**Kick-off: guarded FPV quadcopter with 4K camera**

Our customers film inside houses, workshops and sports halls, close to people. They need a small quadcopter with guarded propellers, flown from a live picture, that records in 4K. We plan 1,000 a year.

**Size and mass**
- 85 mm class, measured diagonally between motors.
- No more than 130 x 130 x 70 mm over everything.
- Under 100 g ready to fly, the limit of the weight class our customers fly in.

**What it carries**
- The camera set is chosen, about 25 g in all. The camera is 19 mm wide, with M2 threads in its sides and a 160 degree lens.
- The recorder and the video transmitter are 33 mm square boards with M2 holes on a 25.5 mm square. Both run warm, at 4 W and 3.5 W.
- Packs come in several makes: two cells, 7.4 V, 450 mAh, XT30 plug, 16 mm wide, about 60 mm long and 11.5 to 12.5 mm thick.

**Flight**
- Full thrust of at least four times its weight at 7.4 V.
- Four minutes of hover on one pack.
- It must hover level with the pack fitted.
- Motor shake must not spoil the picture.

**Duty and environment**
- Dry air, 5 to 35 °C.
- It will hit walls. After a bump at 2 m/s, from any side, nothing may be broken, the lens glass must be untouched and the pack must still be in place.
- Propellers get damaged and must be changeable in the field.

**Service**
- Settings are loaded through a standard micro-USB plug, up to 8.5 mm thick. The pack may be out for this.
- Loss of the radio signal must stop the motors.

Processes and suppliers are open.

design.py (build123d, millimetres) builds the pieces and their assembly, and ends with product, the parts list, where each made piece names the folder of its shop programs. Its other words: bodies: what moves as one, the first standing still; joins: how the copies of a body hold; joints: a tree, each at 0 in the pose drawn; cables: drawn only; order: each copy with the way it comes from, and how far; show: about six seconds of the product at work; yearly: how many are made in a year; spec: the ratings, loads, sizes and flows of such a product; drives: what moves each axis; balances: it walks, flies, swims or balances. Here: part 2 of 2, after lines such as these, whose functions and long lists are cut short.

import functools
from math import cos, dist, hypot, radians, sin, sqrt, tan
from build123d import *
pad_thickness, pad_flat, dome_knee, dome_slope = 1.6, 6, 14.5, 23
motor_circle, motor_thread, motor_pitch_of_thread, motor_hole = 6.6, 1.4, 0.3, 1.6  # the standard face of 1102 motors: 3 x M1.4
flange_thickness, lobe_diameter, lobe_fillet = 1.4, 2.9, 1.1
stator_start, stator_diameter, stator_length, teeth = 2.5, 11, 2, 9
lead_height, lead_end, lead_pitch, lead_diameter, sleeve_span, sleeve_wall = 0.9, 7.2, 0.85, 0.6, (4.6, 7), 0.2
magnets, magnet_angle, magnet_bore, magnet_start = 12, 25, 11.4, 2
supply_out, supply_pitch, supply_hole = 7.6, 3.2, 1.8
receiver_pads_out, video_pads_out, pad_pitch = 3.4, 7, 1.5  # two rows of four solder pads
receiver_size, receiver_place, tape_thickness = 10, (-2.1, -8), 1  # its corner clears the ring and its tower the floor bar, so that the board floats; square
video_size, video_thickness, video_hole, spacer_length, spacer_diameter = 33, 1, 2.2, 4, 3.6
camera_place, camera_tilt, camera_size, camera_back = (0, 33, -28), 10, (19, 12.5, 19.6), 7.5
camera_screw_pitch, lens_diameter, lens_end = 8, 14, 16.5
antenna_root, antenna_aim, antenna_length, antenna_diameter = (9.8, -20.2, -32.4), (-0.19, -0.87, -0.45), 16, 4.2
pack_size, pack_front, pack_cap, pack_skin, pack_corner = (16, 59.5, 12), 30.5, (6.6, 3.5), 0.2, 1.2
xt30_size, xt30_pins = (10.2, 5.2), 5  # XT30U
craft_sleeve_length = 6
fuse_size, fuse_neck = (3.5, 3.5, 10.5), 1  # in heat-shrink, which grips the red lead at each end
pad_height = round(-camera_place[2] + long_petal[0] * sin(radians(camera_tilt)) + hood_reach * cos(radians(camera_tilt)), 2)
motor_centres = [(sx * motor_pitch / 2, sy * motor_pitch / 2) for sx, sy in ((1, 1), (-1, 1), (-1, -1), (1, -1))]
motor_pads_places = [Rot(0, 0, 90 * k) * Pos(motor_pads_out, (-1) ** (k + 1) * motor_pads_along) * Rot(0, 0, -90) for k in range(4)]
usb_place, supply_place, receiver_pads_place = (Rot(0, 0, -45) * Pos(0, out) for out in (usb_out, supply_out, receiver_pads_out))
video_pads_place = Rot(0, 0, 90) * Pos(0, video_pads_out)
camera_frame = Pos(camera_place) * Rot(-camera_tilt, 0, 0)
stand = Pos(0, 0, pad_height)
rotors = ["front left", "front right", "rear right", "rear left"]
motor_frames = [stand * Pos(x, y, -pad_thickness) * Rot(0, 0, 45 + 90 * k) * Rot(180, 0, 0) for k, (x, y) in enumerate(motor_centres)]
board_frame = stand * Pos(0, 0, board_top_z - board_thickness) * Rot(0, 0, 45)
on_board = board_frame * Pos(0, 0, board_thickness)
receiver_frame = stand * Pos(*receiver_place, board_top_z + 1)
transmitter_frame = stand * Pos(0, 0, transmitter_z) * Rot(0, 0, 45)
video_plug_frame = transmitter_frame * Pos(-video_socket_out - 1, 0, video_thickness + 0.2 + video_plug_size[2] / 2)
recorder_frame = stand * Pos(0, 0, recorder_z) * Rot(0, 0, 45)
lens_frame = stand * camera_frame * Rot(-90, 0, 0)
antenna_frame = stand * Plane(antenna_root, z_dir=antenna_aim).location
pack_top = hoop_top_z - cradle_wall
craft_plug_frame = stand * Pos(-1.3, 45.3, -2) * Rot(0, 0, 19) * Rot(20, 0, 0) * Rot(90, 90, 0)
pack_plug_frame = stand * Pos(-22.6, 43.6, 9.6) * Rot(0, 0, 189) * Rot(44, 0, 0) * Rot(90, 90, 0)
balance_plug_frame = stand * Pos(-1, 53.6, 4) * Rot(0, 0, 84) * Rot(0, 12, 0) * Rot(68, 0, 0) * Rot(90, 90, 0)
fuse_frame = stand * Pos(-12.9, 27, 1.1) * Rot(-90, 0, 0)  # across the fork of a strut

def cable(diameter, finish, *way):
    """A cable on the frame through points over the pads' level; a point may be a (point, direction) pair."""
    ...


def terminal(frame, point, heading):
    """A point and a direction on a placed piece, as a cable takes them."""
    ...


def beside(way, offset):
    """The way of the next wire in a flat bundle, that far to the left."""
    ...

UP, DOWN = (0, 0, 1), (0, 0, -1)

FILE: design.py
motor_ways = [[(20, 23.4, -2.9), (14.6, 21.8, -3.2), (11.2, 18, -3), (11.8, 13.6, -2.2), (13.2, 8.4, -1.2)],
              [(-20.6, 23.2, -3), (-15.4, 22.3, -3.9), (-12, 19.6, -4.2), (-11.4, 14.6, -3.2), (-12.2, 8.6, -1.4)],
              [(-20.8, -24.2, -2.5), (-15, -25.4, -1.7), (-11, -22.8, -1.8), (-10.6, -17, -2.2), (-12.9, -9.2, -1.3)],
              [(21.6, -21.4, -3), (16.4, -19, -3.4), (12, -17, -3.2), (10.9, -13, -2.3), (12, -8.6, -1.3)]]
stray_way = [(24.9, -21.1, -3), (26, -16.6, -5.2), (23.6, -13.9, -6.2), (18.5, -15.1, -4.8), (14, -15.6, -3), (12.4, -12.3, -1.7), (13.2, -8.6, -1.5)]
motor_leads = [cable(0.8, "black rubber", terminal(motor_frames[k], (-lead_end, j * lead_pitch, lead_height), (-1, 0, 0)),
                     *(stray_way if (k, j) == (3, -1) else beside(motor_ways[k], j * lead_pitch)),
                     terminal(on_board * motor_pads_places[k], (j * pad_pitch, 0, 0), DOWN))
               for k in range(4) for j in (-1, 0, 1)]
red, black = "#d4404c rubber", "black rubber"
supply_leads = [
    cable(1.9, red, terminal(on_board * supply_place, (supply_pitch / 2, 0, 0), (-1, 0.5, 0.9)),
          (-3.5, 10.2, -8), (-5.9, 14, -6.4), (-7.8, 18.4, -5.4), (-9.6, 22.8, -2.7), terminal(fuse_frame, (0, 0, 0), UP), terminal(fuse_frame, (0, 0, fuse_neck), UP)),
    cable(1.9, red, terminal(fuse_frame, (0, 0, fuse_neck + fuse_size[2]), UP), terminal(fuse_frame, (0, 0, 2 * fuse_neck + fuse_size[2]), UP),
          terminal(craft_plug_frame, (xt30_pins / 2, 0, -craft_sleeve_length), UP), terminal(craft_plug_frame, (xt30_pins / 2, 0, -2), UP)),
    cable(1.9, black, terminal(on_board * supply_place, (-supply_pitch / 2, 0, 0), (-1, 0.4, 0.6)),
          (-5.7, 10, -7.9), (-7.7, 13.6, -6.1), (-9.8, 19, -5.6), (-11.5, 24.7, -2.9), (-11, 30, -1.9), (-10.3, 35.6, -2.6),
          terminal(craft_plug_frame, (-xt30_pins / 2, 0, -craft_sleeve_length), UP), terminal(craft_plug_frame, (-xt30_pins / 2, 0, -2), UP)),
    cable(2.6, red, ((6.2, pack_front, pack_top - 1.8), (0, 1, 0.1)), (4, 38, 8.8), (-1.6, 43.4, 10.7),
          terminal(pack_plug_frame, (xt30_pins / 2, 0, -14), UP), terminal(pack_plug_frame, (xt30_pins / 2, 0, -2), UP)),
    cable(2.6, black, ((4.9, pack_front, pack_top - 4.6), (0, 1, 0.1)), (3.6, 38.6, 5.6), (-1.6, 45.8, 7.2),
          terminal(pack_plug_frame, (-xt30_pins / 2, 0, -14), UP), terminal(pack_plug_frame, (-xt30_pins / 2, 0, -2), UP)),
    *(cable(1.5, finish, ((7, pack_front, z), (0.3, 1, 0)), *way, terminal(balance_plug_frame, (x, 0, -1), UP), terminal(balance_plug_frame, (x, 0, 2), UP))
      for finish, x, z, way in ((red, 2.5, 1.7, [(9.3, 37, 3.2), (6.8, 43.8, 3.9), (2.1, 47.6, 6.3)]), (black, 0, 3.4, [(7.3, 38, 6.1), (3.8, 44, 7.3), (-0.5, 48.5, 5.7)]),
                                (black, -2.5, 0, [(7.8, 37, 1.7), (3.9, 43.8, 3.6)])))]
signal_colours = [red, black, "#d8c63a rubber", "#7f9cc4 rubber"]
receiver_leads = [cable(0.6, finish, terminal(receiver_frame, ((k - 1.5) * pad_pitch + 2, receiver_size / 2 - 0.8, 0.7), (0, 0.6, 1)),
                        terminal(on_board * receiver_pads_place, ((k - 1.5) * pad_pitch, 0, 0), (0, 0.5, -1))) for k, finish in enumerate(signal_colours)]
video_leads = [
    # The harness is 20 long, for 14 from its pads to its plug: enough to work the plug, and too little to reach a propeller.
    *(cable(0.7, black, terminal(board_frame * video_pads_place, (-k * pad_pitch, 0, 0), (0, 0.3, -1)), terminal(board_frame, (-11, -1.2 * k, -4.6), (-1, 0, -0.3)),
            terminal(video_plug_frame, (-0.4, -k, 6), (-1, 0, -0.15)), terminal(video_plug_frame, (-3.1, -k, 3), DOWN), terminal(video_plug_frame, (0, -k, 0), (1, 0, 0)))
      for k in (-1.5, -0.5, 0.5, 1.5)),
    cable(0.5, black, terminal(transmitter_frame, (0, -10, -0.8), (0, -1, 0)), terminal(recorder_frame, (0, -13.4, 2.8), (0, -0.8, -1))),
    cable(1.8, "#1b1b1e fabric", terminal(stand * camera_frame, (-0.5, -5.5, camera_size[2] / 2), UP), (-0.5, 31.4, -10.6), (0.6, 35.4, -6.2), (5.1, 38.5, -2.4), (9.7, 37.2, -1),
          (12.2, 33.4, -1.4), (11.4, 28.5, -2.9), (8.5, 25.3, -4.5), (6.5, 24.4, -5.2), (0.6, 24.3, -7.6), (-1.3, 24.6, -11.7), (2, 24.4, -20.8), (3.5, 20.7, -26.5),
          terminal(recorder_frame, (14, 4.5, 2), (0, -1, 0))),
    cable(1.1, black, terminal(transmitter_frame, (3, -video_size / 2, 0.5), (-0.6, -1, -0.4)), (11.6, -15, -28.4), terminal(antenna_frame, (0, 0, 0), UP)),
    cable(0.7, "steel", terminal(antenna_frame, (0, 0, antenna_length + 3), UP), (3.8, -39.4, -pad_height + 0.5))]
antenna_tie = cable(0.5, "white fabric", (9.6, -22.4, -31.4), (11.2, -22.6, -33.4), (9.6, -22.2, -35.4), (4.2, -21.4, -35.5), (1.4, -21.2, -33.4), (4.2, -21.4, -31.3), (9.6, -22.4, -31.4))


def copies(name, count, group=0):
    """The names of that many copies of a piece: the first so many, or the next."""
    return [f"{name}-{group * count + k + 1}" for k in range(count)]


def put(names, way=None, travel=None, **more):
    return {"put": [names] if isinstance(names, str) else names, **({"from": list(way), "travel": travel} if way else {}), **more}


def rotor_parts(k):
    return [*(f"{name}-{k + 1}" for name in ("Shaft", "Bell cap", "Flux ring", "Washer", "Clip")), *copies("Magnet", magnets, k), *copies("Bearing inner ring", 2, k)]


def stator_parts(k):
    return [*(f"{name}-{k + 1}" for name in ("Motor base", "Lamination", "Winding", "Lead sleeve")), *copies("Bearing outer ring", 2, k)]


lens_axis = terminal(lens_frame, (0, 0, 0), UP)[1]
propellers = ["Propeller CCW-1", "Propeller CW-1", "Propeller CCW-2", "Propeller CW-2"]
spin = lambda *turns: {rotor: 360 * count for rotor, count in zip(rotors, turns)}
motor = "brushless motor 1102, 13500 rpm/V, 9N12P, 0.24 Ohm, 1.5 shaft, 3 x M1.4"
pack = "LiPo pack 2S 7.4 V 450 mAh 75C"
camera = "4K FPV camera 19 mm, 1/1.8 inch, 160 deg"
male = lambda d, pitch, length: [{"male": True, "d": d, "pitch": pitch, "from": [0, 0, 0], "to": [0, 0, -length]}]
bought = lambda name, material, finish, grams, **more: {"bought": name, "material": material, "finish": finish, "grams": grams, **more}
green = "#17a65c plastic"

product = {
    "name": "85 mm guarded FPV quadcopter with 4K camera",
    "yearly": 1000,
    "pieces": {
        "Frame": {"folder": "frame", "material": "PP", "finish": "#26272b plastic"},
        "Motor base": bought(motor, "aluminium", "#c4202e anodised aluminium", 0.2,
                             threads=[{"male": False, "d": motor_thread, "pitch": motor_pitch_of_thread, "from": [*at, 0], "to": [*at, flange_thickness]}
                                      for at in ((motor_circle / 2 * cos(radians(a)), motor_circle / 2 * sin(radians(a))) for a in (0, 120, 240))]),
        "Lamination": bought(motor, "steel", "#4d5a52 paint", 0.65),
        "Winding": bought(motor, "copper", "copper", 0.3),
        "Lead sleeve": bought(motor, "rubber", "black rubber", 0.01),
        "Bearing outer ring": bought(motor, "steel", "steel", 0.05),
        "Bearing inner ring": bought(motor, "steel", "steel", 0.02),
        "Shaft": bought(motor, "stainless steel", "stainless steel", 0.19),
        "Bell cap": bought(motor, "aluminium", "#c4202e anodised aluminium", 0.33),
        "Flux ring": bought(motor, "steel", "blackened steel", 0.6),
        "Magnet": bought(motor, "neodymium", "nickel", 0.034),
        "Washer": bought(motor, "brass", "brass", 0.01),
        "Clip": bought(motor, "spring steel", "steel", 0.01),
        "Propeller CCW": {"folder": "propeller_ccw", "material": "PA6", "finish": "#5f9c7c plastic"},
        "Propeller CW": {"folder": "propeller_cw", "material": "PA6", "finish": "#5f9c7c plastic"},
        "Motor screw": bought("pan head screw JCIS 10-70 M1.4 x 3, cross recess, with locking patch", "steel", "nickel", 0.05, threads=male(motor_thread, motor_pitch_of_thread, 3)),
        "Nylon motor screw": bought("nylon pan head screw JCIS 10-70 M1.4 x 3, cross recess", "PA6", "#9fb0c8 plastic", 0.01, threads=male(motor_thread, motor_pitch_of_thread, 3)),
        "Flight board": {"folder": "flight_board", "material": "FR4", "finish": "black"},
        "USB socket": bought("micro-USB B socket, upright", "stainless steel", "nickel", 0.25),
        "Grommet": bought("silicone board grommet 4.4 x 5.4", "silicone", "#d9d9d6 rubber", 0.05),
        "Receiver tape": bought("double-sided foam tape 1 thick, cut to shape", "foam", "black rubber", 0.01),
        "Receiver": bought("2.4 GHz receiver 10 x 10 with tower antenna, 5 V 0.3 W", "FR4", "#23262d plastic", 0.45),
        "Mount base": {"folder": "mount_base", "material": "PA12", "finish": green},
        "Post screw": bought("thread-forming screw 1.2 x 6, wide head", "steel", "blackened steel", 0.09, threads=male(1.2, -0.45, 6)),
        "Damper": bought("silicone damper ball 6 x 7.8, with pull tails", "silicone", "black rubber", 0.13),
        "Carrier": {"folder": "carrier", "material": "PA12", "finish": green},
        "Stop screw": bought("thread-forming screw 2 x 6, washer head 7", "steel", "blackened steel", 0.3, threads=male(2, -0.6, 6)),
        "Video transmitter": bought("digital video transmitter board 5.8 GHz, 3.1 to 13 V, 3.5 W", "FR4", "#1c1d20 plastic", 5.5),
        "Video plug": bought("Pico-Lock 1.0 plug, 4 ways, 2 A", "PA6", "black plastic", 0.03),
        "Spacer": bought("nylon spacer 3.6 x 2.2 x 4", "PA6", "black plastic", 0.03),
        "Recorder": bought("4K recorder board with heat sink and microSD slot, 7.4 V 4 W", "aluminium", "#3a3a3d paint", 11),
        "Stack screw": bought("thread-forming screw 2 x 10", "steel", "blackened steel", 0.3, threads=male(2, -0.6, 10)),
        "Camera": bought(camera, "aluminium", "black paint", 8,
                         threads=[{"male": False, "d": 2, "pitch": 0.4, "from": [side * camera_size[0] / 2, 0, z], "to": [side * (camera_size[0] / 2 - 3.5), 0, z]}
                                  for side in (1, -1) for z in (camera_screw_pitch / 2, -camera_screw_pitch / 2)]),
        "Lens": bought(camera, "glass", "#10182a glass", 0.2),
        "Camera screw": bought("nylon pan head screw JIS B 1111 M2 x 6, cross recess", "PA6", "white plastic", 0.04, threads=male(2, 0.4, 6)),
        "Lens hood": {"folder": "lens_hood", "material": "TPU", "finish": green},
        "Antenna": bought("5.8 GHz sleeve dipole antenna", "brass", "black rubber", 0.7),
        "Pack cell": bought(pack, "lithium polymer", "aluminium", 11.5),
        "Pack wrap": bought(pack, "PVC", "#c8323a plastic", 0.7),
        "Pack head": bought(pack, "PVC", "#24262a plastic", 1.2),
        "Pack foot": bought(pack, "PVC", "#24262a plastic", 0.3),
        "Pack pad": bought("push-in D-section tube 3.4 x 2.3 with a foot for a 1 mm slot, 45 Shore A, cut to length", "rubber EPDM", "black rubber", 0.1, tube=3.4),
        "Pack strap": bought("hook-and-loop strap with rubber grip, 7 x 1.2, cut to length", "PA6", "#4aa877 rubber", 0.5),
        "Fuse": bought("block fuse 40 A, 10 x 3.1 x 3.1, in heat-shrink", "brass", "black rubber", 0.5),
        "Craft plug": bought("XT30U-M plug, 30 A peak", "PA6", "#e0b41e plastic", 0.7),
        "Craft sleeve": bought("heat-shrink sleeve 3 x 6", "rubber", "black rubber", 0.02),
        "Pack plug": bought("XT30U-F plug, 30 A peak", "PA6", "#e0b41e plastic", 0.9),
        "Red sleeve": bought("heat-shrink sleeve 3.4 x 14, red", "rubber", "#d4404c rubber", 0.06),
        "Black sleeve": bought("heat-shrink sleeve 3.4 x 14, black", "rubber", "black rubber", 0.06),
        "Balance plug": bought("JST XHP-3 balance plug", "PA6", "white plastic", 0.25),
    },
    "bodies": {"frame": ["Frame-1"], **{f"{rotor} rotor": [*rotor_parts(k), propellers[k]] for k, rotor in enumerate(rotors)}},
    "joins": [*([*pair, "press"] for pair in zip(propellers, copies("Shaft", 4))),
              ["USB socket-1", "Flight board-1", "solder"],
              ["Receiver tape-1", "Flight board-1", "glue"], ["Receiver-1", "Receiver tape-1", "glue"],
              *([one, plate, "snap"] for one in copies("Damper", 4) for plate in ("Mount base-1", "Carrier-1")),
              ["Video plug-1", "Video transmitter-1", "press"], ["Lens hood-1", "Camera-1", "snap"],
              # The strips press any pack of 11.5 to 12.5 against the hoops, wherever it is slid to; this one with 11 N, which holds about 11 N, over 40 times its weight.
              # With the strap open it slides by hand, to set the balance or to come out; drawn tight, the strap holds about 30 N more.
              *([one, "Frame-1", "snap"] for one in copies("Pack pad", 2)), ["Pack strap-1", "Pack wrap-1", "press"],
              *([one, "Craft plug-1", "crimp"] for one in copies("Craft sleeve", 2)), ["Red sleeve-1", "Pack plug-1", "crimp"], ["Black sleeve-1", "Pack plug-1", "crimp"]],
    # Each axis points so that a positive turn is the way its propeller runs: props out.
    "joints": [{"name": rotor, "type": "hinge", "on": "frame", "moves": f"{rotor} rotor", "at": [x, y, pad_height - pad_thickness - stator_start], "axis": [0, 0, (-1) ** (k + 1)]}
               for k, (rotor, (x, y)) in enumerate(zip(rotors, motor_centres))],
    # 0.71 mN m/A: 3.5 A steady, 7.1 A peak; 60,000 rpm under load.
    "drives": [{"joint": rotor, "by": [f"Winding-{k + 1}", f"Flux ring-{k + 1}"], "rated": 0.0025, "peak": 0.005, "speed": 360000} for k, rotor in enumerate(rotors)],
    "balances": True,
    # Rails. Pack: two cells, 8.4 V when full, 34 A, through the XT30 pair and the red and black leads to the flight board (28 A for the motors at their peak, 1 A for the video); a full pack then sags to 7.4 V.
    # A 40 A fuse in the red lead blows on a short. The pack has no protection; the processor watches the pack's voltage and warns the pilot.
    #   5 V, 0.5 A: a step-down converter on the flight board, or USB on the bench, each through a diode, so that USB reaches neither motors nor video; it feeds the receiver (60 mA) and the 3.3 V rail.
    #   3.3 V, 0.5 A: a linear regulator; it feeds the processor, the inertial sensor and the four speed controllers.
    # Motors: each has a speed controller with three half bridges of 12 A (30 A in a pulse) at its edge of the flight board, and three black leads that are soldered there.
    #   Full throttle: 7.4 V less 4.3 V of back EMF at 58,000 rpm, over 0.44 Ohm (winding 0.24, commutation 0.10, leads and joints 0.06, bridge 0.04), is 7.1 A, for 105 g of thrust; hover takes 1.9 A.
    # A bridge loses 2 W at full throttle, which the pack gives for under a minute, and 0.15 W in hover. A blocked motor draws 22 A for the milliseconds until its controller misses the back EMF and cuts off, it has no shunt.
    #   They have no encoder and no brake: the controller compares the idle phase's back EMF with a star of three resistors, and brakes through the bridge.
    # Sensors: the inertial sensor and the pack's voltage divider are on the flight board. Receiver: four leads (5 V, ground, two serial lines).
    # Video: a four-wire harness (7.4 V, ground, two serial lines) that plugs into the transmitter, a link to the recorder, the braided lead to the camera, a coaxial lead to the antenna.
    #   The transmitter stays at its lowest power until the craft is armed.
    # Stop: the radio's arming switch, or loss of its signal, turns all bridges off; the XT30 pair isolates the pack, and lies unplugged. The balance leads serve the charger.
    "cables": [*motor_leads, *supply_leads, *receiver_leads, *video_leads, antenna_tie],
    "order": [{"group": "board", "steps": [put("Flight board-1"), put("USB socket-1", UP, 6), put("Receiver tape-1", UP, 8), put("Receiver-1", UP, 8), put(copies("Grommet", 4), UP, 6)]},
              {"group": "base", "steps": [put("Mount base-1"), put(copies("Damper", 4), DOWN, 8)]},
              {"group": "craft plug", "steps": [put("Craft plug-1"), put(copies("Craft sleeve", 2), terminal(craft_plug_frame, (0, 0, 0), DOWN)[1], 4)]},
              {"group": "pack plug", "steps": [put("Pack plug-1"), put(["Red sleeve-1", "Black sleeve-1"], terminal(pack_plug_frame, (0, 0, 0), DOWN)[1], 4)]},
              {"group": "pack", "steps": [put("Pack cell-1"), put("Pack cell-2", DOWN, 8), put("Pack wrap-1", (0, 1, 0), 55), put("Pack head-1", (0, 1, 0), 8), put("Pack foot-1", (0, -1, 0), 8)]},
              put("Frame-1"), put(copies("Pack pad", 2), UP, 18),
              *(step for k in range(4) for step in (put([*stator_parts(k), *rotor_parts(k)], DOWN, 16), put([*copies("Motor screw", 2, k), f"Nylon motor screw-{k + 1}"], UP, 6))),
              put("@board", DOWN, 12), put("@base", DOWN, 8), put(copies("Post screw", 4), DOWN, 12),
              # The carrier goes on empty, so that the dampers' tails are pulled, and the stop screws driven, through its open cage.
              put("Carrier-1", DOWN, 12), put(copies("Stop screw", 3), DOWN, 20), put("Video transmitter-1", DOWN, 16), put("Video plug-1", (-1, -1, 0), 4),
              put(copies("Spacer", 4), DOWN, 12), put("Recorder-1", DOWN, 12), put(copies("Stack screw", 4), DOWN, 12),
              put(["Camera-1", "Lens-1"], (0, 1, 0), 20), put(copies("Camera screw", 2), (1, 0, 0), 8), put(copies("Camera screw", 2, 1), (-1, 0, 0), 8),
              put("Lens hood-1", lens_axis, 16), put("Antenna-1", (1, -1, 0), 8),
              put(propellers, DOWN, 40), put("Pack strap-1", UP, 18), put("@pack", (0, 1, 0), 90),
              put("Fuse-1", UP, 20), put("@craft plug", UP, 20), put("@pack plug", UP, 10), put("Balance plug-1", UP, 20)],
    "show": [{"move": spin(0.5, 0, 0.5, 0), "seconds": 0.7}, {"move": spin(0.5, 0.5, 0.5, 0.5), "seconds": 0.7}, {"move": spin(4, 4, 4, 4), "seconds": 2, "steady": True},
             {"move": spin(8, 6, 8, 6), "seconds": 1.3, "steady": True}, {"move": spin(10, 10, 10, 10), "seconds": 1.3, "steady": True}],
    "spec": {"grams": 91, "size": [116, None, None], "volts": 7.4},
}
